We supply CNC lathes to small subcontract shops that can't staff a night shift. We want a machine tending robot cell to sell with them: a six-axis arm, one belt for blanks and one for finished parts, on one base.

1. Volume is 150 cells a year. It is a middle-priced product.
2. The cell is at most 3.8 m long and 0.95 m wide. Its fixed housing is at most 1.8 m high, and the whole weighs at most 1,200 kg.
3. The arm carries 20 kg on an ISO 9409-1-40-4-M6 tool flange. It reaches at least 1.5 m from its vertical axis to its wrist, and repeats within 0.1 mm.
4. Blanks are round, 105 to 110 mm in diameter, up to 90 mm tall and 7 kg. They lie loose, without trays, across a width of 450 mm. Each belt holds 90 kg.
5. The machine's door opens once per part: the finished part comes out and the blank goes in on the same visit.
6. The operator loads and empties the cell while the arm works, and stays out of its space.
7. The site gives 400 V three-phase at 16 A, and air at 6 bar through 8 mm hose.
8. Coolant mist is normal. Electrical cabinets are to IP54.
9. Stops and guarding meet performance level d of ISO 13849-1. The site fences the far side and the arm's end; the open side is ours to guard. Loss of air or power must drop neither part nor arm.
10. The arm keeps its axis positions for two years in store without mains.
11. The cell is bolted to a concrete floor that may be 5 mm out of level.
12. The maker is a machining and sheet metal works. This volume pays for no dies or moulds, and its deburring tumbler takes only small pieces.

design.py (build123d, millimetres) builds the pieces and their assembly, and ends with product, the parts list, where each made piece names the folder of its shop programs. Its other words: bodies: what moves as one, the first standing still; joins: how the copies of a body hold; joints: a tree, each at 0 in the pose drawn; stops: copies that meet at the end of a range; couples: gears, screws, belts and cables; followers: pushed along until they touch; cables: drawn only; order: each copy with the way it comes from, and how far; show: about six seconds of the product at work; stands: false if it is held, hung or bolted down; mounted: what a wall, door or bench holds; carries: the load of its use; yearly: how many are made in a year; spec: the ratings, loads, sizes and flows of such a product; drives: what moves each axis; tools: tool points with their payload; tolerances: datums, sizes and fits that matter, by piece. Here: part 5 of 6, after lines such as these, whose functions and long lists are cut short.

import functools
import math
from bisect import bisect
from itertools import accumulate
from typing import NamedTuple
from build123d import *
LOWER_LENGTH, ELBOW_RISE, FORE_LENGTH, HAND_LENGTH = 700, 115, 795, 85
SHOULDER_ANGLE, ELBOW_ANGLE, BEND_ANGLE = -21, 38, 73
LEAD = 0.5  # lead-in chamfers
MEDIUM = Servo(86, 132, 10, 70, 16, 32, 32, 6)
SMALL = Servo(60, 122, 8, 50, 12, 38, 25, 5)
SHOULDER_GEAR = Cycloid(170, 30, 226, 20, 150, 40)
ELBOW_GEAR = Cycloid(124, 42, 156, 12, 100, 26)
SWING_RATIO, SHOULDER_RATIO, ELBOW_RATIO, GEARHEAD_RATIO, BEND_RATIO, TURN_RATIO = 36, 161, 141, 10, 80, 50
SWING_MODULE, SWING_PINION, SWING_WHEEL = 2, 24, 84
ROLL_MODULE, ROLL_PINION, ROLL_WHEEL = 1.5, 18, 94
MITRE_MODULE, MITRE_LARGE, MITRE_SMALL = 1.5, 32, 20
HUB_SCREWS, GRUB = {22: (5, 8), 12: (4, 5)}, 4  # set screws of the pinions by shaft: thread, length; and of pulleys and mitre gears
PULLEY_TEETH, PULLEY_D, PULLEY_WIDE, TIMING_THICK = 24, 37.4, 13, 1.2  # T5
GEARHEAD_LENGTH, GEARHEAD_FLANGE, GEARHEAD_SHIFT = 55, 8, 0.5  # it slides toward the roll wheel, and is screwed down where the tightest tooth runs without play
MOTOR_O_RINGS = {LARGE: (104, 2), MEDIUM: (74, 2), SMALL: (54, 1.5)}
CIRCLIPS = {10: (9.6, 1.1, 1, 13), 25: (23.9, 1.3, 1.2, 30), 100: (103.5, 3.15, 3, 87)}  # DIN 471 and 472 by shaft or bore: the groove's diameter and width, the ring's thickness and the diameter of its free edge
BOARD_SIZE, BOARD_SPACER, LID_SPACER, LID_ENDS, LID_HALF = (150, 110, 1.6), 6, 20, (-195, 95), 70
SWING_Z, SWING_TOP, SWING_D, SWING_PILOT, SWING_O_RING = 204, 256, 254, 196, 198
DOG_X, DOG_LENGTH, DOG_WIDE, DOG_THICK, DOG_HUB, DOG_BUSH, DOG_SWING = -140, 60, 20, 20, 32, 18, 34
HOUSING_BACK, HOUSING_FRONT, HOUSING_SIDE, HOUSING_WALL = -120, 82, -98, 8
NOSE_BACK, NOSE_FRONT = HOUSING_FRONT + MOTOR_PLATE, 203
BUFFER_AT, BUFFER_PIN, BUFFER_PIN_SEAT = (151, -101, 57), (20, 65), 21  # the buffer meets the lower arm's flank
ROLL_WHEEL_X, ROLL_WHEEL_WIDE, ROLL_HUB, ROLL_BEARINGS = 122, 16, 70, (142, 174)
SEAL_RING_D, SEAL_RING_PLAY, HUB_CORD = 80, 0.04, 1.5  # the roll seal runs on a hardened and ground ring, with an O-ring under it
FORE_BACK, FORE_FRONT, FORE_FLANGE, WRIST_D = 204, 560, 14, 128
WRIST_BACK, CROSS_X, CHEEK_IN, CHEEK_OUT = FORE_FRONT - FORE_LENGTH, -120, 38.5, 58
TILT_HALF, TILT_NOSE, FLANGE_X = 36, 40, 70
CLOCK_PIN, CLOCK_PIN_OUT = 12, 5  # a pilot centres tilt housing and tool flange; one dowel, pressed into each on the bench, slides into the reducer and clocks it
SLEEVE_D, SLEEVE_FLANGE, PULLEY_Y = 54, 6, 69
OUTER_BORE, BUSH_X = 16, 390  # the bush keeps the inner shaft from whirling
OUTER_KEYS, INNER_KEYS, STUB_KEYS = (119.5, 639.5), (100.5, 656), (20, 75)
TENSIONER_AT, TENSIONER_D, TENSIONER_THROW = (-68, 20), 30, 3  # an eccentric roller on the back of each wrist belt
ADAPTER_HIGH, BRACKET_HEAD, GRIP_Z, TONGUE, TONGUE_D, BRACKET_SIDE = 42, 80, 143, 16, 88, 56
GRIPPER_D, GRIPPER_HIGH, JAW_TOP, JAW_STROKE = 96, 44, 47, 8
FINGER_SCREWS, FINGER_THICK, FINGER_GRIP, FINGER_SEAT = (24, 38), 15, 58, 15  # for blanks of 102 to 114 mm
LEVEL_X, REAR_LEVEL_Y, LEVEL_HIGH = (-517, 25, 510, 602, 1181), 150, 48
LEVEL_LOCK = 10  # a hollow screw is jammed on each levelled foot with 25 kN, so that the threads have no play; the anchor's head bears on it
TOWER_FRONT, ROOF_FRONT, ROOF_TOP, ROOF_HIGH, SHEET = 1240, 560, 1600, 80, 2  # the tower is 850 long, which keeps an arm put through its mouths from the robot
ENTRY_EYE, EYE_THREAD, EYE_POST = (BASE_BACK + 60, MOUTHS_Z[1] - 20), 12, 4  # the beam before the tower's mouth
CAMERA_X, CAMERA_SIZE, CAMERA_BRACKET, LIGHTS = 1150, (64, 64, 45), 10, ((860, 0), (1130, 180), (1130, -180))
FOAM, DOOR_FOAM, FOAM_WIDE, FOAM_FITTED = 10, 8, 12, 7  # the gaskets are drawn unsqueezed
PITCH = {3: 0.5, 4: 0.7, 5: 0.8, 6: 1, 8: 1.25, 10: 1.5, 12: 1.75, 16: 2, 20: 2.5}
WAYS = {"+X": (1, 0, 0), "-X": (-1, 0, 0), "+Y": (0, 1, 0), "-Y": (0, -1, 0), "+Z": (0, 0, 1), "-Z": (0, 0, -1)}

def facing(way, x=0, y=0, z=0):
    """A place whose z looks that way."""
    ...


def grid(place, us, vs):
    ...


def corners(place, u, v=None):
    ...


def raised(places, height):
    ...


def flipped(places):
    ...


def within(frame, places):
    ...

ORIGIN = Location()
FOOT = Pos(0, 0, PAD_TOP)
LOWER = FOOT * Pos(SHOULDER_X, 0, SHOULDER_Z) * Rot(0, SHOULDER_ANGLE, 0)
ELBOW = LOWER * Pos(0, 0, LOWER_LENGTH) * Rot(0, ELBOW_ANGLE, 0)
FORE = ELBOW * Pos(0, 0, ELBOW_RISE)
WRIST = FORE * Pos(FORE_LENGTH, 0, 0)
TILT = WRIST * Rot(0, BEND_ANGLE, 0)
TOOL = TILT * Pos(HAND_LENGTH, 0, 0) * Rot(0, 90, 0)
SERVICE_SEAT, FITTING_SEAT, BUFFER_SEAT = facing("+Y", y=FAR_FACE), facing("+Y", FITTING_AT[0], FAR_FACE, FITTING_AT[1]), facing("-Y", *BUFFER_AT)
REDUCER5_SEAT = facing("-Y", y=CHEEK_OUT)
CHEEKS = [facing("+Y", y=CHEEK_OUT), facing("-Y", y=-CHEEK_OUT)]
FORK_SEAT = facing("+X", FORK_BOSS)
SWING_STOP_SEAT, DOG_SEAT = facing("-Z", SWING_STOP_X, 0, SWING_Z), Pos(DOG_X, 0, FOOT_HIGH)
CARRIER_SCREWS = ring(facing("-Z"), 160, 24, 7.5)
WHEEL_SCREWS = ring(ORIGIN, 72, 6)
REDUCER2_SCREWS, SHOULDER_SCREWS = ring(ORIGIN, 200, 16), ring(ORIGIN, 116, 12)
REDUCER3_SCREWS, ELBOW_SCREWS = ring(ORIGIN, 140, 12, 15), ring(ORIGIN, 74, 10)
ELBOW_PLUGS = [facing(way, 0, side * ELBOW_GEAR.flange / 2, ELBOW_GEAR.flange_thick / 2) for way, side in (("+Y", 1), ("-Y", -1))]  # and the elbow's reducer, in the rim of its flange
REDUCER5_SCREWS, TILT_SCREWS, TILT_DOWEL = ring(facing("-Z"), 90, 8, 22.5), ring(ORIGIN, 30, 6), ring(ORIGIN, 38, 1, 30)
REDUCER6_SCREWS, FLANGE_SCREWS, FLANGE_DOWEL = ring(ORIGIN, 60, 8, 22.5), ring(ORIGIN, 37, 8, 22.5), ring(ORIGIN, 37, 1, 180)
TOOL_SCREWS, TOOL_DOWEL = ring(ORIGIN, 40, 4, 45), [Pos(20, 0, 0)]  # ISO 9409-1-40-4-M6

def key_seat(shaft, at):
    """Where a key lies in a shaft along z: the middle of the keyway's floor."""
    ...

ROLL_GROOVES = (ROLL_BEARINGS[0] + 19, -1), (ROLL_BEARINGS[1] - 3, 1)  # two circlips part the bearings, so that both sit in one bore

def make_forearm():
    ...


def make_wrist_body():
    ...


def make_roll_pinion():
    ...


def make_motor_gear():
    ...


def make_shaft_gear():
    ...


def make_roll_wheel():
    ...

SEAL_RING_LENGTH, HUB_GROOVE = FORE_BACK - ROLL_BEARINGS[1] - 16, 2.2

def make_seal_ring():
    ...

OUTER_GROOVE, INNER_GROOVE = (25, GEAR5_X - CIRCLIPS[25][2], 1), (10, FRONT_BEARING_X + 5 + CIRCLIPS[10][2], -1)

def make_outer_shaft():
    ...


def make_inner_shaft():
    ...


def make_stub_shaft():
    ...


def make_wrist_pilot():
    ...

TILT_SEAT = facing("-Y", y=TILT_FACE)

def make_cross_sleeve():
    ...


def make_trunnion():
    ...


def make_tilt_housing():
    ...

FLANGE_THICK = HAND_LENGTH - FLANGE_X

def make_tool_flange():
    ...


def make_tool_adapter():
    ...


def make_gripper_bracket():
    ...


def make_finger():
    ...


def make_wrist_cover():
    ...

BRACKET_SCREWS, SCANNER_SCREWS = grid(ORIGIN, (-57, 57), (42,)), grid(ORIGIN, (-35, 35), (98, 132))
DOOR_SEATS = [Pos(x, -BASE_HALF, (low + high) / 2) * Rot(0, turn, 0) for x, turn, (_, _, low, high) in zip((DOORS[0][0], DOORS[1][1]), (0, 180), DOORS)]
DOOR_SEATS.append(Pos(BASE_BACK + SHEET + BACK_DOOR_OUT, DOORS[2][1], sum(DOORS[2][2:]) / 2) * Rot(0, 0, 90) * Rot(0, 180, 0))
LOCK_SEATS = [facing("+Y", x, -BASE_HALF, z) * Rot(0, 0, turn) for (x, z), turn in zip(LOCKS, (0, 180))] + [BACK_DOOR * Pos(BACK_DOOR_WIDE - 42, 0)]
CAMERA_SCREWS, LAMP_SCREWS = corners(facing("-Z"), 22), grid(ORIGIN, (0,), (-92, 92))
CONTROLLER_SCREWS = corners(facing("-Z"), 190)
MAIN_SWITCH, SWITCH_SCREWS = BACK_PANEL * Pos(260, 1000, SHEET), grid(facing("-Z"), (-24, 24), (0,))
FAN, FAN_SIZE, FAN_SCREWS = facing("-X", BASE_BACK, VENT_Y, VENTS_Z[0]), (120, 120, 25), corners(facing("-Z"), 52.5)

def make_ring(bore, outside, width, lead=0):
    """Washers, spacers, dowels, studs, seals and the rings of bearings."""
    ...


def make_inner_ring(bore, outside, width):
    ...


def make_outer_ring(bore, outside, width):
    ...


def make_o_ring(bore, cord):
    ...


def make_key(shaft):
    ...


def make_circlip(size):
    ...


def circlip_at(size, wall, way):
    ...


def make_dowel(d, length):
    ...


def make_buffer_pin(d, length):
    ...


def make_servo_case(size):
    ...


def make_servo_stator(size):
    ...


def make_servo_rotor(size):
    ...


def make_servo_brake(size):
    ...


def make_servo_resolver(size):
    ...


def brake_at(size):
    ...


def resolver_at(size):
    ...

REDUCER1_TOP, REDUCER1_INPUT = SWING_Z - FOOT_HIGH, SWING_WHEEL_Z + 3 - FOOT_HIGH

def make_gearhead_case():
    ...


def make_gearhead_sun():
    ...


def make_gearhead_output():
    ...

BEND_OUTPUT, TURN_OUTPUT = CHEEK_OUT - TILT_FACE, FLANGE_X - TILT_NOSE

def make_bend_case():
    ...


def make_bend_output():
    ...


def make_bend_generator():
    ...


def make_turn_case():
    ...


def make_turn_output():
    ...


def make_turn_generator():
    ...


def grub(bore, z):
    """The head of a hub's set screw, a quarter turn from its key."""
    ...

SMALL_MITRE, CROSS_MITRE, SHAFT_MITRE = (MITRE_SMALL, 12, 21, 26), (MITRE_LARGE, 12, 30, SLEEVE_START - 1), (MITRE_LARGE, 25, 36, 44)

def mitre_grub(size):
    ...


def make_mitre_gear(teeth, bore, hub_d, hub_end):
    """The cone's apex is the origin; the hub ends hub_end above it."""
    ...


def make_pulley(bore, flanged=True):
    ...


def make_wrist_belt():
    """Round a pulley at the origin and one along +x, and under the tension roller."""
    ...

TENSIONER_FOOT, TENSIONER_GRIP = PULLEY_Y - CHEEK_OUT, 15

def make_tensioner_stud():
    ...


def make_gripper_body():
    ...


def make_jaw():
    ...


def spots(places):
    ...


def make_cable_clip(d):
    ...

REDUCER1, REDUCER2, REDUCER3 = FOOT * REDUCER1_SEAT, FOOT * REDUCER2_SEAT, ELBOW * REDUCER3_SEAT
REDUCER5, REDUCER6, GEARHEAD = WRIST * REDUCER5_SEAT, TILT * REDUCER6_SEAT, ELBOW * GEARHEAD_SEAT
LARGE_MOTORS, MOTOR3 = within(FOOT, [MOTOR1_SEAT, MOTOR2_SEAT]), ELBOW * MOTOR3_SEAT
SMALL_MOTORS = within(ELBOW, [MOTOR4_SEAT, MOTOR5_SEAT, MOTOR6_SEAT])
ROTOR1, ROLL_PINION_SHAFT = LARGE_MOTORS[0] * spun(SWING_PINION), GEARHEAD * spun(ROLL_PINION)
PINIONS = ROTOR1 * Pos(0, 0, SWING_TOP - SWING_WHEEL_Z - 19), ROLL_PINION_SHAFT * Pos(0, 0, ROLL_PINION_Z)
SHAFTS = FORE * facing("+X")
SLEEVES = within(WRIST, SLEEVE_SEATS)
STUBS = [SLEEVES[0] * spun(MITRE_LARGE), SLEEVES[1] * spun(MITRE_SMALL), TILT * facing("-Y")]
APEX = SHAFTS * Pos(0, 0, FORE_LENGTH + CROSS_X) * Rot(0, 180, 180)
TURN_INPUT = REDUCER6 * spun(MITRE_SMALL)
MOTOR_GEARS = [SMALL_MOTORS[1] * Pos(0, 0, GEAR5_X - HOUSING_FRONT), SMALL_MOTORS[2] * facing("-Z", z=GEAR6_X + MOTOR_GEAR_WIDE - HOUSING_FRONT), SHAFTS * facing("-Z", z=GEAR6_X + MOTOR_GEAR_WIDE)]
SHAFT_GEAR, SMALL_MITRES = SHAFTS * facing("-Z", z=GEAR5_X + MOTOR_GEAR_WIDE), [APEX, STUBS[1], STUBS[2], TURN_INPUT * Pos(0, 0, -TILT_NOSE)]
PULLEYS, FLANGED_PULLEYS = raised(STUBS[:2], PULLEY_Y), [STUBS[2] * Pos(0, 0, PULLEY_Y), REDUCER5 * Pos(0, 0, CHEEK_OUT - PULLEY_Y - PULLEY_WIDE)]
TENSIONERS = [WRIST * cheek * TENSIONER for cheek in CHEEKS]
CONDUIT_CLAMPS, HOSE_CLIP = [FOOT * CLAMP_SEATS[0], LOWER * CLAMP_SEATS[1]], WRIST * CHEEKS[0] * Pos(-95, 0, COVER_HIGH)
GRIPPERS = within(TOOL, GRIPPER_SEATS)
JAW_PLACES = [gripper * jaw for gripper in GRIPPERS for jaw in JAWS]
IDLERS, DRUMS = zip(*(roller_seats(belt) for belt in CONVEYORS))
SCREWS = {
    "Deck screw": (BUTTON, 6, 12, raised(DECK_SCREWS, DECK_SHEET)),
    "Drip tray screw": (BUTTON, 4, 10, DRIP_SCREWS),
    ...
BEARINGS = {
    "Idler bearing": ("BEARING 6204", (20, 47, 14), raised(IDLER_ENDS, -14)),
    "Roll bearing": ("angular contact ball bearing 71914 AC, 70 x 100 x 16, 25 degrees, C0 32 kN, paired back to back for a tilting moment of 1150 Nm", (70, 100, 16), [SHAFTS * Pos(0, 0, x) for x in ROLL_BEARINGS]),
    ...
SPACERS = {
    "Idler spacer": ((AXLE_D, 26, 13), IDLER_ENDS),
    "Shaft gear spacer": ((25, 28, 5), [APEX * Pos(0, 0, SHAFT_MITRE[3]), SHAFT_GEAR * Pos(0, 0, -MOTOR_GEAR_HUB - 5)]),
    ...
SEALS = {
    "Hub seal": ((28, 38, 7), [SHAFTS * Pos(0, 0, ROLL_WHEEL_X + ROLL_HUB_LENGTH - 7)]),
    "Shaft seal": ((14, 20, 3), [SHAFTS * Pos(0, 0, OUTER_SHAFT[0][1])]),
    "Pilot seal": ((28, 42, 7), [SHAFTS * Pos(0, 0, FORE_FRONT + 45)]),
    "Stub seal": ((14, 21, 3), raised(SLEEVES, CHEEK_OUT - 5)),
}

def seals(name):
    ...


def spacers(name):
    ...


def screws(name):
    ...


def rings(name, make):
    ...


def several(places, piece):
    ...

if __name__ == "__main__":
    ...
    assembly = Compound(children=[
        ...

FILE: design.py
        ELBOW * BUFFER_SEAT * Pos(0, 0, -BUFFER_PIN_SEAT) * make_buffer_pin(*BUFFER_PIN),  # Buffer pin-1
        ELBOW * BUFFER_SEAT * Pos(0, 0, 2) * make_ring(19.2, 30, 42, 1),  # Buffer-1
        *several(SMALL_MOTORS, make_servo_case(SMALL)),  # Small motor case
        *several(SMALL_MOTORS, make_servo_stator(SMALL)),  # Small motor stator
        *several(SMALL_MOTORS, make_servo_rotor(SMALL)),  # Small motor rotor
        *several([motor * brake_at(SMALL) for motor in SMALL_MOTORS], make_servo_brake(SMALL)),  # Small motor brake
        *several([motor * resolver_at(SMALL) for motor in SMALL_MOTORS], make_servo_resolver(SMALL)),  # Small motor resolver
        GEARHEAD * make_gearhead_case(),  # Gearhead case-1
        *several(raised([GEARHEAD, *SMALL_MOTORS[1:]], -0.56), make_o_ring(*MOTOR_O_RINGS[SMALL])),  # Small O-ring
        GEARHEAD * Rot(0, 0, 90) * make_gearhead_sun(),  # Gearhead sun-1
        ROLL_PINION_SHAFT * make_gearhead_output(),  # Gearhead output-1
        PINIONS[1] * make_roll_pinion(),  # Roll pinion-1
        SHAFTS * Pos(0, 0, ROLL_WHEEL_X) * make_roll_wheel(),  # Roll wheel-1
        *rings("Roll bearing", make_inner_ring),  # Roll bearing inner
        *rings("Roll bearing", make_outer_ring),  # Roll bearing outer
        *several([SHAFTS * circlip_at(100, *groove) for groove in ROLL_GROOVES], make_circlip(100)),  # Roll circlip
        SHAFTS * Pos(0, 0, ROLL_BEARINGS[1] + 16) * make_seal_ring(),  # Seal ring-1
        SHAFTS * Pos(0, 0, FORE_BACK - HUB_GROOVE / 2) * make_o_ring(ROLL_HUB, HUB_CORD),  # Hub O-ring-1
        SHAFTS * Pos(0, 0, NOSE_FRONT - 11) * make_ring(SEAL_RING_D, 100, 10, LEAD),  # Roll seal-1
        FORE * make_forearm(),  # Forearm-1
        SHAFTS * make_outer_shaft(),  # Outer shaft-1
        SHAFTS * make_inner_shaft(),  # Inner shaft-1
        SHAFTS * Pos(0, 0, BUSH_X) * make_ring(14.06, OUTER_BORE - 0.1, 20, 0.3),  # Shaft bush-1
        *rings("Outer shaft rear bearing", make_inner_ring),  # Outer shaft rear bearing inner
        *rings("Outer shaft rear bearing", make_outer_ring),  # Outer shaft rear bearing outer
        *rings("Outer shaft front bearing", make_inner_ring),  # Outer shaft front bearing inner
        *rings("Outer shaft front bearing", make_outer_ring),  # Outer shaft front bearing outer
        *rings("Inner shaft bearing", make_inner_ring),  # Inner shaft bearing inner
        *rings("Inner shaft bearing", make_outer_ring),  # Inner shaft bearing outer
        *rings("Inner shaft front bearing", make_inner_ring),  # Inner shaft front bearing inner
        *rings("Inner shaft front bearing", make_outer_ring),  # Inner shaft front bearing outer
        SHAFTS * circlip_at(*OUTER_GROOVE) * make_circlip(25),  # Outer circlip-1
        SHAFTS * circlip_at(*INNER_GROOVE) * make_circlip(10),  # Inner circlip-1
        WRIST * FORK_SEAT * Pos(0, 0, -5) * make_ring(0, 19, 4, LEAD),  # Sealing cap-1
        *seals("Hub seal"),  # Hub seal
        *seals("Shaft seal"),  # Shaft seal
        *seals("Pilot seal"),  # Pilot seal
        *seals("Stub seal"),  # Stub seal
        *several([SHAFTS * key_seat(25, x) for x in OUTER_KEYS], make_key(25)),  # Large key
        *several([SHAFTS * key_seat(12, x) for x in INNER_KEYS] + [stub * key_seat(12, y) for stub in STUBS for y in STUB_KEYS], make_key(12)),  # Small key
        *several(MOTOR_GEARS, make_motor_gear()),  # Motor gear
        SHAFT_GEAR * make_shaft_gear(),  # Shaft gear-1
        *several(PULLEYS, make_pulley(12, flanged=False)),  # Pulley
        *several(FLANGED_PULLEYS, make_pulley(12)),  # Flanged pulley
        *spacers("Collar spacer"),  # Collar spacer
        *spacers("Shaft gear spacer"),  # Shaft gear spacer
        *spacers("Stub spacer"),  # Stub spacer
        *spacers("Shim"),  # Shim
        *several(TENSIONERS, make_tensioner_stud()),  # Tensioner stud
        *several(raised(TENSIONERS, TENSIONER_FOOT + 0.5), make_ring(20.04, TENSIONER_D, PULLEY_WIDE - 1)),  # Tensioner roller
        *several(raised(SLEEVES[:2], PULLEY_Y), make_wrist_belt()),  # Wrist belt
        SHAFTS * Pos(0, 0, FORE_FRONT) * make_wrist_pilot(),  # Wrist pilot-1
        WRIST * make_wrist_body(),  # Wrist body-1
        *several(within(WRIST, CHEEKS), make_wrist_cover()),  # Wrist cover
        HOSE_CLIP * make_cable_clip(9),  # Hose clip-1
        *several(SLEEVES[:2], make_cross_sleeve()),  # Cross sleeve
        SLEEVES[2] * make_trunnion(),  # Trunnion-1
        *several(STUBS, make_stub_shaft()),  # Stub shaft
        *rings("Stub bearing", make_inner_ring),  # Stub bearing inner
        *rings("Stub bearing", make_outer_ring),  # Stub bearing outer
        APEX * make_mitre_gear(*SHAFT_MITRE),  # Shaft mitre gear-1
        STUBS[0] * make_mitre_gear(*CROSS_MITRE),  # Cross mitre gear-1
        *several(SMALL_MITRES, make_mitre_gear(*SMALL_MITRE)),  # Small mitre gear
        REDUCER5 * make_bend_case(),  # Bend reducer case-1
        TILT * REDUCER5_SEAT * make_bend_output(),  # Bend reducer output-1
        REDUCER5 * make_bend_generator(),  # Bend wave generator-1
        TILT * make_tilt_housing(),  # Tilt housing-1
        TILT * TILT_SEAT * TILT_DOWEL[0] * Pos(0, 0, -CLOCK_PIN_OUT) * make_dowel(5, CLOCK_PIN),  # Tilt dowel-1
        *rings("Tilt bearing", make_inner_ring),  # Tilt bearing inner
        *rings("Tilt bearing", make_outer_ring),  # Tilt bearing outer
        REDUCER6 * make_turn_case(),  # Turn reducer case-1
        TOOL * Pos(0, 0, TILT_NOSE - HAND_LENGTH) * make_turn_output(),  # Turn reducer output-1
        TURN_INPUT * make_turn_generator(),  # Turn wave generator-1
        TOOL * make_tool_flange(),  # Tool flange-1
        TOOL * FLANGE_DOWEL[0] * Pos(0, 0, -FLANGE_THICK - CLOCK_PIN_OUT) * make_dowel(4, CLOCK_PIN),  # Flange dowel-1
        TOOL * make_tool_adapter(),  # Tool adapter-1
        *several([TOOL * TOOL_DOWEL[0] * Pos(0, 0, z - 8) for z in (0, ADAPTER_HIGH)], make_ring(0, 6, 16, 0.6)),  # Tool dowel
        TOOL * make_gripper_bracket(),  # Gripper bracket-1
        *several(GRIPPERS, make_gripper_body()),  # Gripper
        *several(JAW_PLACES, make_jaw()),  # Jaw
        *several([jaw * facing("-Y", z=JAW_TOP) for jaw in JAW_PLACES], make_finger()),  # Finger
        *screws("Deck screw"),  # Deck screw
        *screws("Drip tray screw"),  # Drip tray screw
        *screws("Tower bolt"),  # Tower bolt
        *screws("Pedestal bolt"),  # Pedestal bolt
        *screws("Wall screw"),  # Wall screw
        *screws("Roof screw"),  # Roof screw
        *screws("Ceiling screw"),  # Ceiling screw
        *screws("Camera screw"),  # Camera screw
        *screws("Lamp screw"),  # Lamp screw
        *screws("Controller screw"),  # Controller screw
        *screws("Device screw"),  # Device screw
        *screws("Filter screw"),  # Filter screw
        *screws("Panel screw"),  # Panel screw
        *screws("Station screw"),  # Station screw
        *screws("Bracket screw"),  # Bracket screw
        *screws("Scanner screw"),  # Scanner screw
        *screws("Bed screw"),  # Bed screw
        *screws("Rail screw"),  # Rail screw
        *screws("End plate screw"),  # End plate screw
        *screws("Axle screw"),  # Axle screw
        *screws("Keeper screw"),  # Keeper screw
        *screws("Guard screw"),  # Guard screw
        *screws("Tension screw"),  # Tension screw
        *screws("Mounting screw"),  # Mounting screw
        *screws("Foot bolt"),  # Foot bolt
        *screws("Carrier screw"),  # Carrier screw
        *screws("Bottom screw"),  # Bottom screw
        *screws("Tray screw"),  # Tray screw
        *screws("Lid screw"),  # Lid screw
        *screws("Saddle screw"),  # Saddle screw
        *screws("Holder screw"),  # Holder screw
        *screws("Box screw"),  # Box screw
        *screws("Socket screw"),  # Socket screw
        *screws("Plug screw"),  # Plug screw
        *screws("Dog screw"),  # Dog screw
        *screws("Block screw"),  # Block screw
        *screws("Cowl screw"),  # Cowl screw
        *screws("Harness plate screw"),  # Harness plate screw
        *screws("Stay screw"),  # Stay screw
        *screws("Plate clamp screw"),  # Plate clamp screw
        *screws("Stay clamp screw"),  # Stay clamp screw
        *screws("Fitting screw"),  # Fitting screw

        *screws("Service cover screw"),  # Service cover screw
        *screws("Case screw"),  # Case screw
        *screws("Wheel screw"),  # Wheel screw
        *screws("Swing motor screw"),  # Swing motor screw
        *screws("Large motor screw"),  # Large motor screw
        *screws("Swing pinion screw"),  # Swing pinion screw
        *screws("Roll pinion screw"),  # Roll pinion screw
        *screws("Pulley screw"),  # Pulley screw
        *screws("Motor gear screw"),  # Motor gear screw
        *screws("Tensioner screw"),  # Tensioner screw
        *screws("Mitre screw"),  # Mitre screw
        *screws("Oil plug"),  # Oil plug
        *screws("Elbow oil plug"),  # Elbow oil plug
        *screws("Shoulder reducer screw"),  # Shoulder reducer screw
        *screws("Shoulder screw"),  # Shoulder screw
        *screws("Shoulder cap screw"),  # Shoulder cap screw
        *screws("Elbow screw"),  # Elbow screw
        *screws("Elbow cap screw"),  # Elbow cap screw
        *screws("Elbow reducer screw"),  # Elbow reducer screw
        *screws("Medium motor screw"),  # Medium motor screw
        *screws("Small motor screw"),  # Small motor screw
        *screws("Gearhead screw"),  # Gearhead screw
        *screws("Cover screw"),  # Cover screw
        *screws("Gear case screw"),  # Gear case screw
        *screws("Roll screw"),  # Roll screw
        *screws("Wrist screw"),  # Wrist screw
        *screws("Sleeve screw"),  # Sleeve screw
        *screws("Bend reducer screw"),  # Bend reducer screw
        *screws("Cheek screw"),  # Cheek screw
        *screws("Tilt screw"),  # Tilt screw
        *screws("Turn reducer screw"),  # Turn reducer screw
        *screws("Flange screw"),  # Flange screw
        *screws("Tool screw"),  # Tool screw
        *screws("Gripper screw"),  # Gripper screw
        *screws("Finger screw"),  # Finger screw
    ])


# ---------------------------------------------------------------- the product
def one(*names):
    return [f"{name}-1" for name in names]


def some(name, *numbers):
    return [f"{name}-{k}" for k in numbers]


def span(name, first, last):
    return some(name, *range(first, last + 1))


def every(*names):
    """All copies of these screws."""
    return [copy for name in names for copy in span(name, 1, len(SCREWS[name][3]))]


def bearing(name, k=1):
    return [f"{name} inner-{k}", f"{name} outer-{k}"]


def motor(size, k=1):
    return [f"{size} motor {part}-{k}" for part in ("case", "stator", "brake", "resolver", "rotor")]


def point(frame, *at):
    return [round(v, 4) for v in (frame * Pos(*at)).position] if at else point(frame, 0, 0, 0)


def toward(frame, way="+Z"):
    tip = (frame * Pos(*Vector(WAYS.get(way, way)).normalized())).position - frame.position
    return [round(v, 6) for v in tip]


def threads(places, m, depth, male=False, pitch=None):
    return [{"male": male, "d": m, "pitch": pitch or PITCH[m], "from": point(p), "to": point(p, 0, 0, -depth)} for p in places]


def made(material, finish, *names):
    return {name: {"folder": name.lower().replace(" ", "_"), "material": material, "finish": finish} for name in names}


def bought(name, finish, material, grams=None, **more):
    return {"bought": name, "finish": finish, "material": material, **({"grams": grams} if grams else {}), **more}


def ring_nut(m, pitch, high, finish, material):
    return bought(f"ring nut M{m} x {pitch}", finish, material, threads=threads([Pos(0, 0, high)], m, high, pitch=pitch))


def hub(name, material, screw):
    return bought(f"{name}, with keyway and M4 hole", material, material, threads=threads([screw], GRUB, GRUB))


def servo(size, name, finish, grams):
    looks = (("case", finish, "aluminium"), ("stator", "copper", "steel"), ("rotor", "steel", "steel"), ("brake", "blackened steel", "steel"), ("resolver", "brass", "steel"))
    return {f"{size} motor {part}": bought(name, look, material, g) for (part, look, material), g in zip(looks, grams)}


def hinge(name, on, frame, way="+Z", **more):
    return {"name": name, "type": "hinge", "on": on, "moves": more.pop("moves", name), "at": point(frame), "axis": toward(frame, way), **more}


def put(copies, frame=ORIGIN, way="+Z", travel=100):
    return {"put": [copies] if isinstance(copies, str) else copies, "from": toward(frame, way), "travel": travel}


def first(*copies):
    return {"put": list(copies)}


def screw_in(name, start=1, end=None, travel=None):
    """Screws that all come from one side."""
    *_, length, places = SCREWS[name]
    return put(span(name, start, end or len(places)), places[start - 1], "+Z", travel or length + 20)


def from_outside(name, rise):
    """The screws of a rim come in from its outside, and then along their axes."""
    return [{"put": [f"{name}-{k}"], "path": [[rise * v for v in toward(place)], [200 * v for v in toward(place, "+X")]]} for k, place in enumerate(SCREWS[name][3], 1)]


def group(name, *steps):
    return {"group": name, "steps": list(steps)}


def key_in(copy, shaft):
    return put(copy, shaft, "+X", 12)


ARM_PAINT, CELL_PAINT, DARK = "#dcdcdc paint", "#f0f0f0 paint", "#3a3a3c paint"
RV1, RV2, RV3 = "hollow cycloidal reducer 36:1, 1176 Nm, main bearing for a tilting moment of 3920 Nm", "cycloidal reducer 161:1, 1225 Nm", "cycloidal reducer 141:1, 412 Nm, with motor flange, output seal and two oil ports"
WAVE5, WAVE6 = "sealed strain wave reducer 80:1, size 20, 44 Nm, with crossed roller bearing", "sealed strain wave reducer 50:1, size 17, 21 Nm, with crossed roller bearing"
PLANETARY, TENSION_ROLLER = "sealed planetary gearbox 10:1, 60 mm, with flange, under 3 arcmin of play", "eccentric belt tension roller 30 x 12 on a sealed ball bearing"
JAW_UNIT = "three-jaw gripper with pneumatic cylinder and jaw switch, 8 mm a jaw, shut by a spring with 1000 N and opened by air at 6 bar"
DRUM_MOTOR = "drum motor 400 V 120 W, 84 x 506, crowned and lagged, 0.25 m/s, on a hollow 25 mm axle with 20 mm flats and a sealed cable entry"
SCANNER_UNIT, HINGE, LOCK = "safety laser scanner 24 V, 275 degrees, 5 m", "continuous hinge 340 mm, opens 110 degrees", "quarter-turn cam lock M24 x 1.5"
CELL_HOLDER, VENT_FILTER = "sealed panel holder for one D cell, IP67, with lead and keyed plug", "louvred vent filter 124 x 124 with G3 mat, IP54"
underside = lambda places: [facing("-Z", *xy) for xy in spots(places)]

pieces = {
    **made("mild steel S235", CELL_PAINT, "Side beam", "Cross beam", "Arm plate", "Arm pad", "Post", "Post foot", "Roof beam", "Roof tie", "Upright", "Lower rail", "Upper rail", "End plate", "Front deck", "Rear deck", "Gear plate",
           "Camera bracket", "Sensor post", "Drum plate", "Axle keeper", "Cabinet rim", "Service collar", "Door lip", "Hinge strip", "Tray hook"),
    **made("steel DC01", CELL_PAINT, "Near liner", "Far liner", "Cabinet front", "Cabinet floor", "Cabinet top", "Back panel", "Near wall", "Far wall", "Upper door", "Lower door", "Back door",
           "Pendant holder", "Door stop", "Roof", "Ceiling", "Pedestal", "Mouth apron", "Mouth guard", "Gap guard"),
    **made("steel DC01", DARK, "Drip tray"),
    **made("galvanised steel DX51D", "zinc steel", "Lower bed", "Upper bed", "Board tray", "Board lid"),
    **made("mild steel S235", "#e6c619 paint", "Scanner bracket"),
    **made("mild steel S235", "zinc steel", "Bottom plate", "Idler tube", "Rail spacer"),
    **made("aluminium 6061-T6", "aluminium", "Cross bar", "Idler hub", "Wrist pilot", "Cross sleeve", "Tool adapter", "Gripper bracket"),
    **made("aluminium 6061-T6", ARM_PAINT, "Motor plate"),
    **made("mild steel S235", ARM_PAINT, "Stop dog", "Stop block", "Service cover", "Harness plate", "Harness stay"),
    **made("alloy steel 42CrMo4", "zinc steel", "Swing stop pin"),
    **made("acetal (POM)", "white plastic", "Nip guard"),
    **made("ductile iron", ARM_PAINT, "Foot", "Swing frame", "Lower arm", "Forearm", "Wrist body"),
    **made("aluminium A356", ARM_PAINT, "Elbow housing", "Rear cover", "Gear case"),
    **made("aluminium A356", DARK, "Connector box"),
    **made("steel C45", ARM_PAINT, "Tilt housing"),
    **made("steel C45", "steel", "Idler axle", "Outer shaft", "Inner shaft", "Stub shaft", "Trunnion", "Seal ring", "Tool flange"),
    **made("steel C45", "blackened steel", "Finger"),
    **made("case-hardening steel 16MnCr5", "steel", "Swing wheel", "Swing pinion", "Roll wheel", "Roll pinion", "Motor gear", "Shaft gear"),
    **made("PA12", ARM_PAINT, "Shoulder cap", "Elbow cap", "Wrist cover", "Cable cowl"),
    **made("FR4", "green plastic", "Measuring board"),
    **{name: {"bought": f"{standard} M{m}x{length}"} for name, (standard, m, length, _) in SCREWS.items()},
    **{f"{name} {side}": {"bought": number, "finish": "steel", "material": "steel"} for name, (number, *_) in BEARINGS.items() for side in ("inner", "outer")},
    **{name: bought("spacer ring {} x {} x {}".format(*size), "steel", "steel") for name, (size, _) in SPACERS.items()},
    **{name: bought("lip seal {} x {} x {}".format(*size), "black rubber", "rubber FKM") for name, (size, _) in SEALS.items()},
    **{f"{name} circlip": bought(f"circlip DIN {standard} {size} x {CIRCLIPS[size][2]}", "blackened steel", "spring steel") for name, standard, size in (("Roll", 472, 100), ("Outer", 471, 25), ("Inner", 471, 10))},
    **{name: {"bought": number} for name, number in {
        "Clinch nut": "CLINCH M6", "Filter nut": "CLINCH M4", "Tray nut": "CLINCH M4", "Earth nut": "ISO4032 M5", "Swing O-ring": f"ORING {SWING_O_RING}x2",
        "Foot washer": "ISO7089 M16", "Carrier washer": "ISO7089 M8", "Cover washer": "ISO7089 M6", "Foot dowel": "ISO2338 10x24", "Plate dowel": "ISO2338 6x26", "Tool dowel": "ISO2338 6x16",
        "Dog washer": "ISO7089 M12", "Block dowel": "ISO2338 16x40", "Stay washer": "ISO7089 M8", "Clamp nut": "ISO4032 M6", "Tilt dowel": f"ISO2338 5x{CLOCK_PIN}", "Flange dowel": f"ISO2338 4x{CLOCK_PIN}",
        "Small O-ring": "ORING 54x1.5", "Bottom O-ring": "ORING 220x5", "Motor O-ring": "ORING 104x2", "Medium O-ring": "ORING 74x2", "Hub O-ring": f"ORING {ROLL_HUB}x{HUB_CORD}",
        "Shoulder O-ring": f"ORING {SHOULDER_GEAR.body}x2", "Elbow O-ring": f"ORING {ELBOW_GEAR.body}x2"}.items()},
    **made("alloy steel 42CrMo4", "zinc steel", "Stop pin"),
    "Buffer pin": bought("hardened dowel pin {} x {}, ground oversize to s6".format(*BUFFER_PIN), "steel", "steel"),
    **servo("Large", "AC servo motor 400 V 2.5 kW, 8.5 Nm, with 24 V brake, resolver and shaft seal", ARM_PAINT, (2300, 4500, 2700, 1600, 100)),
    **servo("Medium", "AC servo motor 400 V 1.1 kW, 3.5 Nm, with 24 V brake, resolver and shaft seal", DARK, (800, 1200, 750, 450, 50)),
    **servo("Small", "AC servo motor 400 V 0.4 kW, 1.3 Nm, with 24 V brake, resolver and shaft seal", DARK, (400, 550, 400, 220, 25)),
    "Swing reducer carrier": bought(RV1, "blackened steel", "steel", 9500, threads=threads(CARRIER_SCREWS, 8, 17)),
    "Swing reducer case": bought(RV1, ARM_PAINT, "steel", 6400),
    "Swing reducer input": bought(RV1, "steel", "steel", 950, threads=threads(raised(WHEEL_SCREWS, REDUCER1_INPUT), 5, 14)),
    "Shoulder reducer case": bought(RV2, "#77787a paint", "steel", 5500),
    "Shoulder reducer output": bought(RV2, "steel", "steel", 7900, threads=threads(raised(SHOULDER_SCREWS, SHOULDER_GEAR.ahead), 12, 24)),
    "Shoulder reducer input": bought(RV2, "steel", "steel", 500),
    "Elbow reducer case": bought(RV3, ARM_PAINT, "steel", 3300, threads=threads(corners(facing("-Z", z=-ELBOW_GEAR.behind), MEDIUM.holes), 6, 13) + threads(ELBOW_PLUGS, 8, 10)),
    "Elbow reducer output": bought(RV3, "steel", "steel", 2750, threads=threads(raised(ELBOW_SCREWS, ELBOW_GEAR.ahead), 8, 16)),
    "Elbow reducer input": bought(RV3, "steel", "steel", 210),
    "Gearhead case": bought(PLANETARY, "steel", "steel", 830, threads=threads(corners(facing("-Z", z=-GEARHEAD_LENGTH), SMALL.holes), 5, 14)),
    "Gearhead sun": bought(PLANETARY, "steel", "steel", 90),
    "Gearhead output": bought(PLANETARY, "steel", "steel", 350),
    "Bend reducer case": bought(WAVE5, "steel", "steel", 840),
    "Bend reducer output": bought(WAVE5, "steel", "steel", 390, threads=threads(raised(TILT_SCREWS, BEND_OUTPUT), 5, 11)),
    "Bend wave generator": bought(WAVE5, "steel", "steel", 120),
    "Turn reducer case": bought(WAVE6, ARM_PAINT, "steel", 480),
    "Turn reducer output": bought(WAVE6, "steel", "steel", 240, threads=threads(raised(FLANGE_SCREWS, TURN_OUTPUT), 4, 9)),
    "Turn wave generator": bought(WAVE6, "steel", "steel", 90),
    "Swing seal": bought("lip seal 58 x 72 x 8", "black rubber", "rubber NBR"),
    "Roll seal": bought("lip seal 80 x 100 x 10", "black rubber", "rubber NBR"),
    "Sealing cap": bought("sealing end cap 19 x 4", "black rubber", "rubber NBR"),
    "Buffer": bought("buffer sleeve 19.2 x 30 x 42, 90 Shore A, a push fit on its pin", "black rubber", "rubber NBR"),
    "Shoulder buffer": bought("buffer sleeve 24 x 36 x 30, 90 Shore A, a push fit on its pin", "black rubber", "rubber NBR"),
    "Large key": bought("parallel key DIN 6885-3 A 8 x 5 x 14", "steel", "steel"),
    "Small key": bought("parallel key DIN 6885 A 4 x 4 x 10", "steel", "steel"),
    "Flanged pulley": hub("flanged timing pulley T5, 24 teeth, bore 12", "aluminium", grub(12, PULLEY_WIDE / 2)),
    "Pulley": hub("timing pulley T5, 24 teeth, bore 12", "aluminium", grub(12, PULLEY_WIDE / 2)),
    "Tensioner stud": bought(TENSION_ROLLER, "steel", "steel"),
    "Tensioner roller": bought(TENSION_ROLLER, "steel", "steel"),
    "Wrist belt": bought("timing belt 10 T5 365 with steel cords", "black rubber", "TPU"),
    **{f"{name} mitre gear": hub(f"hardened mitre gear, module {MITRE_MODULE}, {size[0]} teeth, bore {size[1]}", "steel", mitre_grub(size)) for name, size in (("Shaft", SHAFT_MITRE), ("Cross", CROSS_MITRE), ("Small", SMALL_MITRE))},
    "Shaft bush": bought("self-lubricating plain bearing 14 x 16 x 20", "brass", "phosphor bronze"),
    "Gripper": bought(JAW_UNIT, "#9c8c68 paint", "aluminium", 700),
    "Jaw": bought(JAW_UNIT, "blackened steel", "steel", 50, threads=threads(grid(Pos(0, 0, JAW_TOP), FINGER_SCREWS, (0,)), 4, 8)),
    "Socket": bought("keyed modular panel socket, 32 poles, 400 V 16 A, with air couplings", "aluminium", "aluminium", 80, threads=threads([Pos(0, 0, 14)], 4, 10)),
    "Plug": bought("keyed finger-safe modular plug in a hood with cable gland, 32 poles, 400 V 16 A, with air couplings", "aluminium", "aluminium", 130),
    "Panel socket": bought("keyed round panel socket M25 x 1.5, 19 poles, 24 V, with dust cap", "nickel", "brass", 60, threads=threads([ORIGIN], 25, 12, True, 1.5)),
    "Brake keypad": bought("keypad with six brake release buttons and their diodes, 24 V 2 A", "black plastic", "ABS", 30),
    **{f"{name} spacer": bought(f"hexagon spacer M3 x {high}, male and female", "brass", "brass", threads=threads([ORIGIN], 3, min(8, high - 1.5)) + threads([Pos(0, 0, -high)], 3, 5, True))
       for name, high in (("Board", BOARD_SPACER), ("Lid", LID_SPACER))},
    "Cell holder": bought(CELL_HOLDER, "black plastic", "PA6", threads=threads([Pos(0, 0, 14)], 36, 10, pitch=1.5)),
    "Cell cap": bought("sealed screw cap M36 x 1.5 of the cell's holder, with contact", "black plastic", "PA6", threads=threads([Pos(0, 0, 14)], 36, 10, True, 1.5)),
    "Backup cell": bought("primary lithium thionyl chloride cell ER34615, size D, 3.6 V 17 Ah", "steel", "steel", 100),
    "Levelling foot": bought(f"levelling foot M20 x {LEVEL_HIGH - 8} with hexagon socket, hollow for an M10 floor anchor", "zinc steel", "steel", threads=threads([Pos(0, 0, LEVEL_HIGH)], 20, LEVEL_HIGH - 8, True)),
    "Foot lock screw": bought(f"hollow lock screw M20 x {LEVEL_LOCK}, 45 H, with a 12 mm hexagon right through", "blackened steel", "steel", threads=threads([ORIGIN], 20, LEVEL_LOCK, True)),
    "Deck cap": bought("blanking plug 40", "black rubber", "rubber EPDM"),
    "Deck grommet": bought("grommet 70", "black rubber", "rubber EPDM"),
    "Grommet": bought("grommet 14", "black rubber", "rubber EPDM"),
    "Cable bush": bought("sleeve grommet 14 x 40 for a 5 mm cable", "black rubber", "rubber EPDM"),
    **{f"{name} grommet": bought(f"membrane grommet 14 for a {d} mm cable, IP67", "grey rubber", "rubber EPDM") for name, d in (("Top", 5), ("Earth", 4))},
    **{f"{side} cable entry": bought(f"push-in membrane cable entry plate 160 x 120, IP54, pierced for {count} leads", "grey rubber", "rubber EPDM") for side, count in (("Near", 4), ("Far", 12))},
    **{f"{name} gasket": bought(f"self-adhesive gasket of soft closed-cell EPDM foam strip {FOAM_WIDE} x {thick}", "black rubber", "foam") for name, thick in (("Service", FOAM), ("Panel", FOAM), ("Door", DOOR_FOAM))},
    "Liner cap": bought("blanking plug 18", "grey rubber", "rubber EPDM"),
    "Louvre": bought(VENT_FILTER, "grey plastic", "ABS V0"),
    "Filter mat": bought(VENT_FILTER, "white plastic", "felt", 3),
    "Feed grommet": bought("grommet 25", "black rubber", "rubber EPDM"),
    "Harness gland": bought("split compression gland 68 mm for 15 cables, IP67", "grey rubber", "rubber NBR"),
    "Harness saddle": bought("rubber-lined cable saddle 27 x 35", "zinc steel", "steel", 30),
    "Conduit clamp": bought("two-part pipe clamp DIN 3015, 34 mm", "#dcdcdc plastic", "PA6"),
    "Conduit fitting": bought("flanged elbow with grip for 34 mm corrugated conduit", "#dcdcdc plastic", "PA6"),
    "Hose clip": bought("cable clamp 9 mm on a self-adhesive foot", "#dcdcdc plastic", "PA6"),
    "Wall shim": bought("shim pack 5.5 x 18, 0.5 to 4 thick", "zinc steel", "steel"),
    "Rail shim": bought("shim pack 11 x 28, 0.5 to 4 thick", "zinc steel", "steel"),
    "Cable clip": bought("cable clamp 6 mm on a self-adhesive foot", "black plastic", "PA6"),
    "Earth stud": bought("earthing weld stud M5 x 10 with 14 mm collar", "copper", "steel", threads=threads([Pos(0, 0, 12)], 5, 9, True)),
    "Earth lock washer": bought("toothed lock washer DIN 6798 A 5.3", "zinc steel", "steel"),
    "Earth lug": bought("angled ring lug M5 for 2.5 mm2", "brass", "brass"),
    "Weld nut": bought("weld nut DIN 929 M10", CELL_PAINT, "steel", threads=threads([Pos(0, 0, 8)], 10, 8)),
    "Inlet nut": ring_nut(14, 1, 4, "nickel", "brass"),
    "Lock nut": ring_nut(24, 1.5, 4, "chrome", "zinc"),
    "Sensor nut": ring_nut(18, 1, 4, "grey plastic", "PA6"),
    "Gland nut": ring_nut(25, 1.5, 6, "black plastic", "PA6"),
    "Wall cap": bought("blanking plug 14", "grey rubber", "rubber EPDM"),
    "Scanner": bought(SCANNER_UNIT, "#e6c619 paint", "aluminium", 1100, threads=threads(flipped(raised(SCANNER_SCREWS, 4)), 5, 10)),
    "Scanner hood": bought(SCANNER_UNIT, "black plastic", "PC", 200),
    "Scanner plug": bought(SCANNER_UNIT, "black plastic", "PC", 20),
    "Hinge fixed leaf": bought(HINGE, CELL_PAINT, "steel"),
    "Hinge moving leaf": bought(HINGE, CELL_PAINT, "steel"),
    "Lock": bought(LOCK, "black plastic", "zinc", threads=threads([Pos(0, 0, SHEET)], 24, 6, True, 1.5)),
    "Lock cam": bought(LOCK, "blackened steel", "steel"),
    "Back lock cam": bought(LOCK, "blackened steel", "steel"),
    "Status light": bought("LED status strip 24 V 5 W, self-adhesive", "#a8f0d8 plastic", "PC"),
    "Button station": bought("button station 24 V: start, reset and two-channel emergency stop", "#38262a plastic", "PA6", 80),
    "Camera": bought("camera 24 V 5 MP, C mount", DARK, "aluminium", 300, threads=threads(underside(CAMERA_SCREWS), 4, 10) + threads([Pos(0, 0, CAMERA_SIZE[2])], 25.4, 6, pitch=0.794)),
    "Lens": bought("lens 8 mm, C mount", "black plastic", "aluminium", 25, threads=threads([ORIGIN], 25.4, 4, True, 0.794)),
    "Lamp": bought("flat LED light 24 V 15 W with diffuser", "white plastic", "aluminium", 700, threads=threads(underside(LAMP_SCREWS), 4, 10)),
    "Light sensor": bought("through-beam light sensor 24 V, M18 x 1", "grey plastic", "PBT-GF30", threads=threads([ORIGIN], 18, EYE_THREAD, True, 1)),
    "Controller": bought("robot controller 400 V 3.4 kW: six drives with safe torque off, brake resistor and safety board, logic on 24 V", DARK, "steel", 25000, threads=threads(underside(CONTROLLER_SCREWS), 6, 15)),
    "Power supply": bought("power supply 400 V to 24 V 20 A, with four electronically fused outputs", "aluminium", "aluminium", 1400),
    "Safety relay": bought("safety relay 24 V: six two-channel inputs, feedback loop, instant and delayed outputs", "#e6c619 plastic", "PA6", 300),
    "Contactor": bought("safety contactor 400 V 18 A with mirror and auxiliary contacts, coil 24 V", "grey plastic", "PA6", 400),
    "Inverter": bought("frequency inverter 400 V 0.37 kW with safe torque off", "dark grey plastic", "PC-ABS", 1000),
    "Vision computer": bought("vision computer 24 V 40 W", "aluminium", "aluminium", 1100),
    "Valve block": bought("valve block, two bistable 3/2 valves 24 V with filter, regulator, check valve and pressure switch, G1/4", "aluminium", "aluminium", 800),
    "Terminal block": bought("fused terminal block 400 V 16 A with earth bar", "grey plastic", "PA6", 400),
    "Main switch": bought("main switch 400 V 25 A, three poles", "#c0281e plastic", "PA6", 180, threads=threads(underside(SWITCH_SCREWS), 4, 10)),
    "Touch panel": bought("teach pendant 24 V: 10 inch touch panel, three-position enabling switch, emergency stop and mode key, on a 10 m lead", "black plastic", "PC-ABS", 1000),
    "Mains gland": bought("cable gland M25 x 1.5 with strain relief", "black plastic", "PA6", threads=threads([ORIGIN], 25, 12, True, 1.5)),
    "Air inlet": bought("bulkhead push-in fitting M14 x 1 for 8 mm hose", "nickel", "brass", threads=threads([ORIGIN], 14, 12, True, 1)),
    "Fan": bought("fan 24 V 4 W, 120 x 25, 130 m3/h", "black plastic", "PBT-GF30", 180, threads=threads(underside(FAN_SCREWS), 4, 10)),
    "Drum shell": bought(DRUM_MOTOR, "steel", "steel", 5500),
    "Drum motor": bought(DRUM_MOTOR, "steel", "steel", 5500),
    "Lower belt": bought("laced polyester fabric conveyor belt with polyurethane cover, 500 x 3, 4340 long", "#484848 rubber", "TPU"),
    "Upper belt": bought("laced polyester fabric conveyor belt with polyurethane cover, 500 x 3, 3250 long", "#484848 rubber", "TPU"),
}

# On each stub shaft: the gear with its screw, the spacers behind it, and the pulley with its screw
ON_STUBS = {
    "far stub": (["Cross mitre gear-1", "Mitre screw-5"], ["Shim-2"], ["Pulley-1", "Pulley screw-1"]),
    "near stub": (["Small mitre gear-2", "Mitre screw-2"], some("Stub spacer", 5, 4), ["Pulley-2", "Pulley screw-2"]),
    "tilt stub": (["Small mitre gear-3", "Mitre screw-3"], some("Shim", 4, 3), ["Flanged pulley-1", "Pulley screw-3"]),
}
DOOR_NAMES, CAMS, LINER_COPIES = ("upper", "lower", "back"), span("Lock cam", 1, 2) + one("Back lock cam"), one("Near liner", "Far liner")

bodies = {
    "base": one("Side beam"),
    "dog": one("Stop dog"),
    "swing": one("Swing frame", "Swing reducer case", "Swing O-ring", "Swing seal", "Shoulder reducer case", "Shoulder O-ring") + motor("Large", 1)[:4] + motor("Large", 2)[:4] + span("Motor O-ring", 1, 2)
    + one("Swing stop pin", "Harness gland", "Cable cowl", "Harness plate", "Conduit clamp") + span("Oil plug", 1, 4)
    + every("Case screw", "Cowl screw", "Swing motor screw", "Large motor screw", "Shoulder reducer screw", "Harness plate screw", "Plate clamp screw"),
    "swing wheel": one("Swing reducer input", "Swing wheel") + every("Wheel screw"),
    "rotor 1": one("Large motor rotor", "Swing pinion", "Swing pinion screw"),
    "rotor 2": ["Large motor rotor-2", "Shoulder reducer input-1"],
    "lower arm": one("Lower arm", "Shoulder reducer output", "Elbow reducer output", "Shoulder cap", "Elbow cap", "Stop pin", "Shoulder buffer", "Harness stay") + ["Conduit clamp-2"]
    + span("Stay washer", 1, 2) + span("Clamp nut", 1, 2) + every("Shoulder screw", "Elbow screw", "Shoulder cap screw", "Elbow cap screw", "Stay screw", "Stay clamp screw"),
    "elbow": one("Elbow housing", "Elbow reducer case", "Elbow O-ring", "Medium O-ring", "Rear cover", "Service cover", "Conduit fitting", "Motor plate", "Gear case", "Buffer", "Buffer pin", "Gearhead case", "Roll seal", "Inner shaft bearing outer")
    + ["Grommet-3"] + motor("Medium")[:4] + [copy for k in (1, 2, 3) for copy in motor("Small", k)[:4]] + span("Small O-ring", 1, 3) + span("Cover washer", 1, 8) + span("Oil plug", 5, 6)
    + [copy for name in ("Plate dowel", "Roll bearing outer", "Roll circlip") for copy in span(name, 1, 2)]
    + every("Elbow oil plug", "Elbow reducer screw", "Medium motor screw", "Small motor screw", "Gearhead screw", "Cover screw", "Gear case screw", "Service cover screw", "Fitting screw"),
    "rotor 3": one("Medium motor rotor", "Elbow reducer input"),
    "rotor 4": one("Small motor rotor", "Gearhead sun"),
    "roll pinion": one("Gearhead output", "Roll pinion", "Roll pinion screw"),
    "rotor 5": ["Small motor rotor-2", "Motor gear-1", "Motor gear screw-1"],
    "rotor 6": ["Small motor rotor-3", "Motor gear-2", "Motor gear screw-2"],
    "forearm": one("Forearm", "Roll wheel", "Seal ring", "Hub O-ring", "Wrist pilot", "Wrist body", "Trunnion", "Bend reducer case", "Tilt bearing inner", "Outer shaft rear bearing outer", "Outer shaft front bearing outer")
    + one("Inner shaft front bearing outer", "Hub seal", "Pilot seal", "Sealing cap", "Hose clip") + span("Stub seal", 1, 3) + span("Oil plug", 7, 8) + span("Stub bearing outer", 1, 6)
    + [copy for name in ("Roll bearing inner", "Wrist cover", "Cross sleeve", "Wrist belt", "Tensioner stud") for copy in span(name, 1, 2)]
    + every("Roll screw", "Wrist screw", "Sleeve screw", "Bend reducer screw", "Cheek screw", "Tensioner screw"),
    "far roller": ["Tensioner roller-1"],
    "near roller": ["Tensioner roller-2"],
    "outer shaft": one("Outer shaft", "Shaft gear", "Shaft mitre gear", "Outer shaft rear bearing inner", "Outer shaft front bearing inner", "Shaft bush", "Shaft seal", "Outer circlip")
    + span("Shaft gear spacer", 1, 2) + span("Large key", 1, 2) + ["Mitre screw-6"],
    "inner shaft": one("Inner shaft", "Small mitre gear", "Mitre screw", "Shim", "Inner shaft bearing inner", "Inner shaft front bearing inner", "Inner circlip") + ["Motor gear-3", "Motor gear screw-3"] + span("Small key", 1, 2),
    **{name: [f"Stub shaft-{k}", f"Stub spacer-{k}", *gear, *behind, *pulley] + span("Small key", 2 * k + 1, 2 * k + 2) + span("Stub bearing inner", 2 * k - 1, 2 * k) + one("Collar spacer") * (k == 3)
       for k, (name, (gear, behind, pulley)) in enumerate(ON_STUBS.items(), 1)},
    "bend generator": ["Bend wave generator-1", "Flanged pulley-2", "Pulley screw-4"],
    "tilt": one("Tilt housing", "Bend reducer output", "Tilt bearing outer", "Turn reducer case", "Tilt dowel") + every("Tilt screw", "Turn reducer screw"),
    "turn generator": ["Turn wave generator-1", "Small mitre gear-4", "Mitre screw-4"],
    "flange": one("Tool flange", "Turn reducer output", "Flange dowel", "Tool adapter", "Gripper bracket") + span("Tool dowel", 1, 2) + span("Gripper", 1, 2) + every("Flange screw", "Tool screw", "Gripper screw"),
    **{f"jaw {k}": [f"Jaw-{k}", f"Finger-{k}"] + span("Finger screw", 2 * k - 1, 2 * k) for k in range(1, 7)},
    **{f"{level} drum": [f"Drum shell-{k}"] for k, level in ((1, "lower"), (2, "upper"))},
    **{f"{level} idler": [f"Idler tube-{k}"] + span("Idler hub", 2 * k - 1, 2 * k) + span("Idler bearing outer", 2 * k - 1, 2 * k) for k, level in ((1, "lower"), (2, "upper"))},
    **{f"{level} door": [f"{level.capitalize()} door-1", f"Hinge moving leaf-{k}", f"Lock-{k}", f"Lock nut-{k}"] for k, level in enumerate(DOOR_NAMES, 1)},
    **{f"{level} lock": [cam] for level, cam in zip(DOOR_NAMES, CAMS)},
}
bodies["back door"] += [f"Earth {part}-6" for part in ("stud", "lug", "lock washer", "nut")] + ["Door gasket-1", "Louvre-2", "Filter mat-2"] + span("Filter nut", 1, 4) + span("Filter screw", 5, 8)
bodies["upper door"] += one("Service gasket")

welds = [(f"Side beam-{k}", other) for k in (1, 2) for other in span("Cross beam", 1, 5) + one("Arm plate")] + [("Arm pad-1", "Arm plate-1")]
welds += [(f"Post-{k}", other) for k in range(1, 5) for other in (f"Post foot-{k}", f"Roof beam-{2 - k % 2}", LINER_COPIES[1 - k % 2])]
welds += [(f"Roof beam-{k}", tie) for k in (1, 2) for tie in span("Roof tie", 1, 3)] + [(liner, sheet) for liner in LINER_COPIES for sheet in one("Cabinet front", "Cabinet floor", "Cabinet top", "Cabinet rim", "Gear plate")]
welds += [(end, sheet) for end in one("Cabinet front", "Cabinet rim") for sheet in one("Cabinet floor", "Cabinet top")] + [one("Near liner", "Service collar")]
welds += [(f"Upright-{k}", f"{level} rail-{(k + 1) // 2}") for k in range(1, 5) for level in ("Lower", "Upper")] + [(f"Weld nut-{k}", f"Lower rail-{(k + 1) // 2}") for k in range(1, 5)]
welds += [("Near wall-1", f"{part}-{k}") for k in (1, 2) for part in ("Hinge fixed leaf", "Door stop")] + [one("Back panel", "Door lip"), one("Back panel", "Hinge strip"), ("Hinge strip-1", "Hinge fixed leaf-3")]
welds += [(f"{level.capitalize()} door-1", f"Hinge moving leaf-{k}") for k, level in enumerate(DOOR_NAMES, 1)]
welds += [("Far wall-1", "Pendant holder-1"), ("Roof tie-2", "Camera bracket-1")] + [(f"Upper rail-{k}", f"Sensor post-{k}") for k in (1, 2)]
welds += [one("Back panel", "Mouth apron")] + [(f"Lower rail-{(k + 2) // 3}", f"Tray hook-{k}") for k in range(1, 7)]
welds += list(zip(span("Earth stud", 1, 6), one("Gear plate", "Back panel", "Roof", "Near wall", "Far wall", "Back door")))
pressed = {
    "Drip tray-1": span("Tray nut", 1, 2), "Front deck-1": span("Deck cap", 1, 6) + span("Feed grommet", 1, 3), "Rear deck-1": span("Deck cap", 7, 12) + one("Deck grommet", "Grommet") + span("Clinch nut", 1, 2), "Arm pad-1": span("Foot dowel", 1, 2),
    "Near wall-1": one("Wall cap"), "Scanner bracket-1": ["Grommet-2"], "Roof tie-2": span("Cable bush", 1, 4), "Roof beam-1": ["Cable bush-5"], "Back door-1": span("Filter nut", 1, 4),
    "Near liner-1": ["Cable bush-6", "Liner cap-1", "Near cable entry-1"], "Far liner-1": ["Liner cap-2", "Far cable entry-1"], "Cabinet top-1": span("Top grommet", 1, 5) + one("Earth grommet"),
    **{f"Idler hub-{k}": [f"Idler bearing outer-{k}"] for k in range(1, 5)}, **{f"Idler axle-{k}": span("Idler bearing inner", 2 * k - 1, 2 * k) for k in (1, 2)},
    "Foot-1": span("Block dowel", 1, 2), "Swing frame-1": one("Swing seal", "Swing stop pin", "Harness gland"), "Lower arm-1": one("Stop pin"), "Stop pin-1": one("Shoulder buffer"),
    "Elbow housing-1": ["Grommet-3"], "Motor plate-1": span("Plate dowel", 1, 2), "Gear case-1": span("Roll bearing outer", 1, 2) + one("Roll seal", "Buffer pin"), "Buffer pin-1": one("Buffer"),
    "Roll wheel-1": span("Roll bearing inner", 1, 2) + one("Outer shaft rear bearing outer", "Hub seal"), "Wrist pilot-1": one("Outer shaft front bearing outer", "Pilot seal"),
    "Wrist body-1": one("Inner shaft front bearing outer", "Sealing cap"), "Tilt housing-1": one("Tilt dowel"), "Tool flange-1": one("Flange dowel"),
    **{bodies[name][0]: [copy for copy in bodies[name] if any(word in copy for word in ("bearing", "key", "seal"))] for name in ("outer shaft", "inner shaft", *ON_STUBS)},
    "Cross sleeve-1": span("Stub bearing outer", 1, 2) + ["Stub seal-1"], "Cross sleeve-2": span("Stub bearing outer", 3, 4) + ["Stub seal-2"], "Trunnion-1": span("Stub bearing outer", 5, 6) + ["Stub seal-3", "Tilt bearing inner-1"],
    "Tool adapter-1": span("Tool dowel", 1, 2),
}
glued = [(f"Idler hub-{k}", f"Idler tube-{(k + 1) // 2}") for k in range(1, 5)] + [("Status light-1", "Roof-1"), ("Shaft bush-1", "Outer shaft-1"), ("Hose clip-1", "Wrist cover-1")]
glued += [(f"Cable clip-{k}", f"{'Lower' if k < 3 else 'Upper'} rail-2") for k in range(1, 5)]
glued += [one("Service gasket", "Upper door"), one("Door gasket", "Back door"), one("Panel gasket", "Back panel")]
clipped = [("Outer circlip-1", "Outer shaft-1"), ("Inner circlip-1", "Inner shaft-1"), *((clip, "Gear case-1") for clip in span("Roll circlip", 1, 2))]
# Connector box, covers, motor plate, gear case, wrist pilot and bearing sleeves are also set on flange sealant
# The swing frame, the elbow's reducer, the gear case and the wrist body hold oil. The mitre gears in the tilt housing, at 6.5 m/s, run in grease between sealed bearings and the sealed reducers.
joins = [[*pair, "weld"] for pair in welds] + [[copy, seat, "press"] for seat, copies in pressed.items() for copy in copies] + [[*pair, "glue"] for pair in glued] + [[*pair, "snap"] for pair in clipped]
joins += [["Touch panel-1", "Pendant holder-1", "rests"]]

# The ranges are the arm's own. In the cell the controller keeps it off deck, tower and belts, so the shoulder goes no further than +130 degrees
# The stops of swing and shoulder, and the elbow's against its fall, lie one to two degrees beyond the ranges.
joints = [
    hinge("swing", "base", REDUCER1, range=[-180, 180]),
    hinge("shoulder", "swing", LOWER, "+Y", moves="lower arm", range=[-95 - SHOULDER_ANGLE, 155 - SHOULDER_ANGLE]),
    hinge("elbow", "lower arm", ELBOW * Pos(0, HOUSING_SIDE, 0), "+Y", range=[-180 - ELBOW_ANGLE, 75 - ELBOW_ANGLE]),
    hinge("roll", "elbow", SHAFTS * Pos(0, 0, ROLL_BEARINGS[1]), moves="forearm", range=[-400, 400]),
    hinge("bend", "forearm", WRIST, "+Y", moves="tilt", range=[-120 - BEND_ANGLE, 120 - BEND_ANGLE]),
    hinge("turn", "tilt", TOOL, moves="flange", range=[-400, 400]),
    hinge("dog", "base", FOOT * DOG_SEAT, range=[-DOG_SWING, DOG_SWING]),
    *(hinge(f"{side} roller", "forearm", stud * Pos(0, 0, TENSIONER_FOOT + PULLEY_WIDE / 2)) for side, stud in zip(("far", "near"), TENSIONERS)),
    hinge("swing wheel", "swing", REDUCER1), hinge("rotor 1", "swing", LARGE_MOTORS[0], "-Z"), hinge("rotor 2", "swing", LARGE_MOTORS[1]), hinge("rotor 3", "elbow", MOTOR3),
    hinge("roll pinion", "elbow", GEARHEAD), *(hinge(f"rotor {k}", "elbow", place) for k, place in zip((4, 5, 6), SMALL_MOTORS)),
    hinge("outer shaft", "forearm", SHAFTS * Pos(0, 0, FORE_FRONT)), hinge("inner shaft", "forearm", SHAFTS * Pos(0, 0, FORE_FRONT)),
    hinge("far stub", "forearm", STUBS[0] * Pos(0, 0, CHEEK_OUT)), hinge("near stub", "forearm", STUBS[1] * Pos(0, 0, CHEEK_OUT)), hinge("bend generator", "forearm", REDUCER5, "-Z"),
    hinge("tilt stub", "tilt", STUBS[2] * Pos(0, 0, CHEEK_OUT)), hinge("turn generator", "tilt", REDUCER6),
    *({"name": f"jaw {k}", "type": "slide", "on": "flange", "moves": f"jaw {k}", "at": point(jaw, 31, 0, GRIPPER_HIGH), "axis": toward(jaw, "-X"), "range": [0, JAW_STROKE]} for k, jaw in enumerate(JAW_PLACES, 1)),
    *(hinge(f"{level} {name}", "base", place) for name, places in (("drum", DRUMS), ("idler", IDLERS)) for level, place in zip(("lower", "upper"), places)),
    *(hinge(f"{level} lock", f"{level} door", seat, range=[0, 90], holds_by=[f"Lock-{k}", CAMS[k - 1]]) for k, (level, seat) in enumerate(zip(DOOR_NAMES, LOCK_SEATS), 1)),
    *(hinge(f"{level} door", "base", seat, "-Z", range=[0, 110], after={f"{level} lock": 90}, holds_by="hand") for level, seat in zip(DOOR_NAMES, DOOR_SEATS)),
]
stops = [{"joint": "dog", "at": side * DOG_SWING, "between": one("Stop dog", "Stop block")} for side in (-1, 1)]
followers = [{"joint": "dog", "between": one("Stop dog", "Swing stop pin"), "pushed": True}]

couple = lambda follows, drive, between, **how: {"follows": follows, "drive": drive, "between": between, **how}
# Motors 5 and 6 stand in the elbow, so roll also turns bend, and both turn the flange. The controller cancels that; the ratios hold with the other axes at rest
couples = [
    couple("swing wheel", "swing", one("Swing reducer input", "Swing reducer carrier"), ratio=-SWING_RATIO, unit=True),
    couple("rotor 1", "swing wheel", one("Swing pinion", "Swing wheel"), ratio=-SWING_WHEEL / SWING_PINION),
    couple("rotor 2", "shoulder", one("Shoulder reducer input", "Shoulder reducer output"), ratio=-SHOULDER_RATIO, unit=True),
    couple("rotor 3", "elbow", one("Elbow reducer input", "Elbow reducer output"), ratio=ELBOW_RATIO, unit=True),
    couple("roll pinion", "roll", one("Roll pinion", "Roll wheel"), ratio=-ROLL_WHEEL / ROLL_PINION),
    couple("rotor 4", "roll pinion", one("Gearhead sun", "Gearhead output"), ratio=GEARHEAD_RATIO, unit=True),
    couple("bend generator", "bend", one("Bend wave generator", "Bend reducer output"), ratio=-BEND_RATIO, unit=True),
    couple("far stub", "bend generator", ["Pulley-1", "Flanged pulley-2"], belt="Wrist belt-1"),
    couple("outer shaft", "far stub", one("Shaft mitre gear", "Cross mitre gear"), ratio=1),
    couple("rotor 5", "outer shaft", one("Motor gear", "Shaft gear"), ratio=-1),
    couple("turn generator", "turn", one("Turn wave generator", "Turn reducer output"), ratio=-TURN_RATIO, unit=True),
    couple("tilt stub", "turn generator", some("Small mitre gear", 3, 4), ratio=-1),
    couple("near stub", "tilt stub", ["Pulley-2", "Flanged pulley-1"], belt="Wrist belt-2"),
    couple("inner shaft", "near stub", some("Small mitre gear", 1, 2), ratio=1),
    couple("rotor 6", "inner shaft", some("Motor gear", 2, 3), ratio=-1),
    *(couple(f"{side} roller", f"{side} stub", [f"Tensioner roller-{k}", f"Pulley-{k}"], belt=f"Wrist belt-{k}", crossed=True) for k, side in ((1, "far"), (2, "near"))),
    couple("lower idler", "lower drum", ["Idler tube-1", "Drum shell-1"], belt="Lower belt-1"),
    couple("upper idler", "upper drum", ["Idler tube-2", "Drum shell-2"], belt="Upper belt-1"),
]

# Rated torque is the motor's times ratio and efficiency, or the reducer's rating if that is lower.
axis_drive = lambda joint, size, k, rated, peak, speed, **more: {"joint": joint, "by": motor(size, k)[1::3], "rated": rated, "peak": peak, "speed": speed, "brake": True, **more}
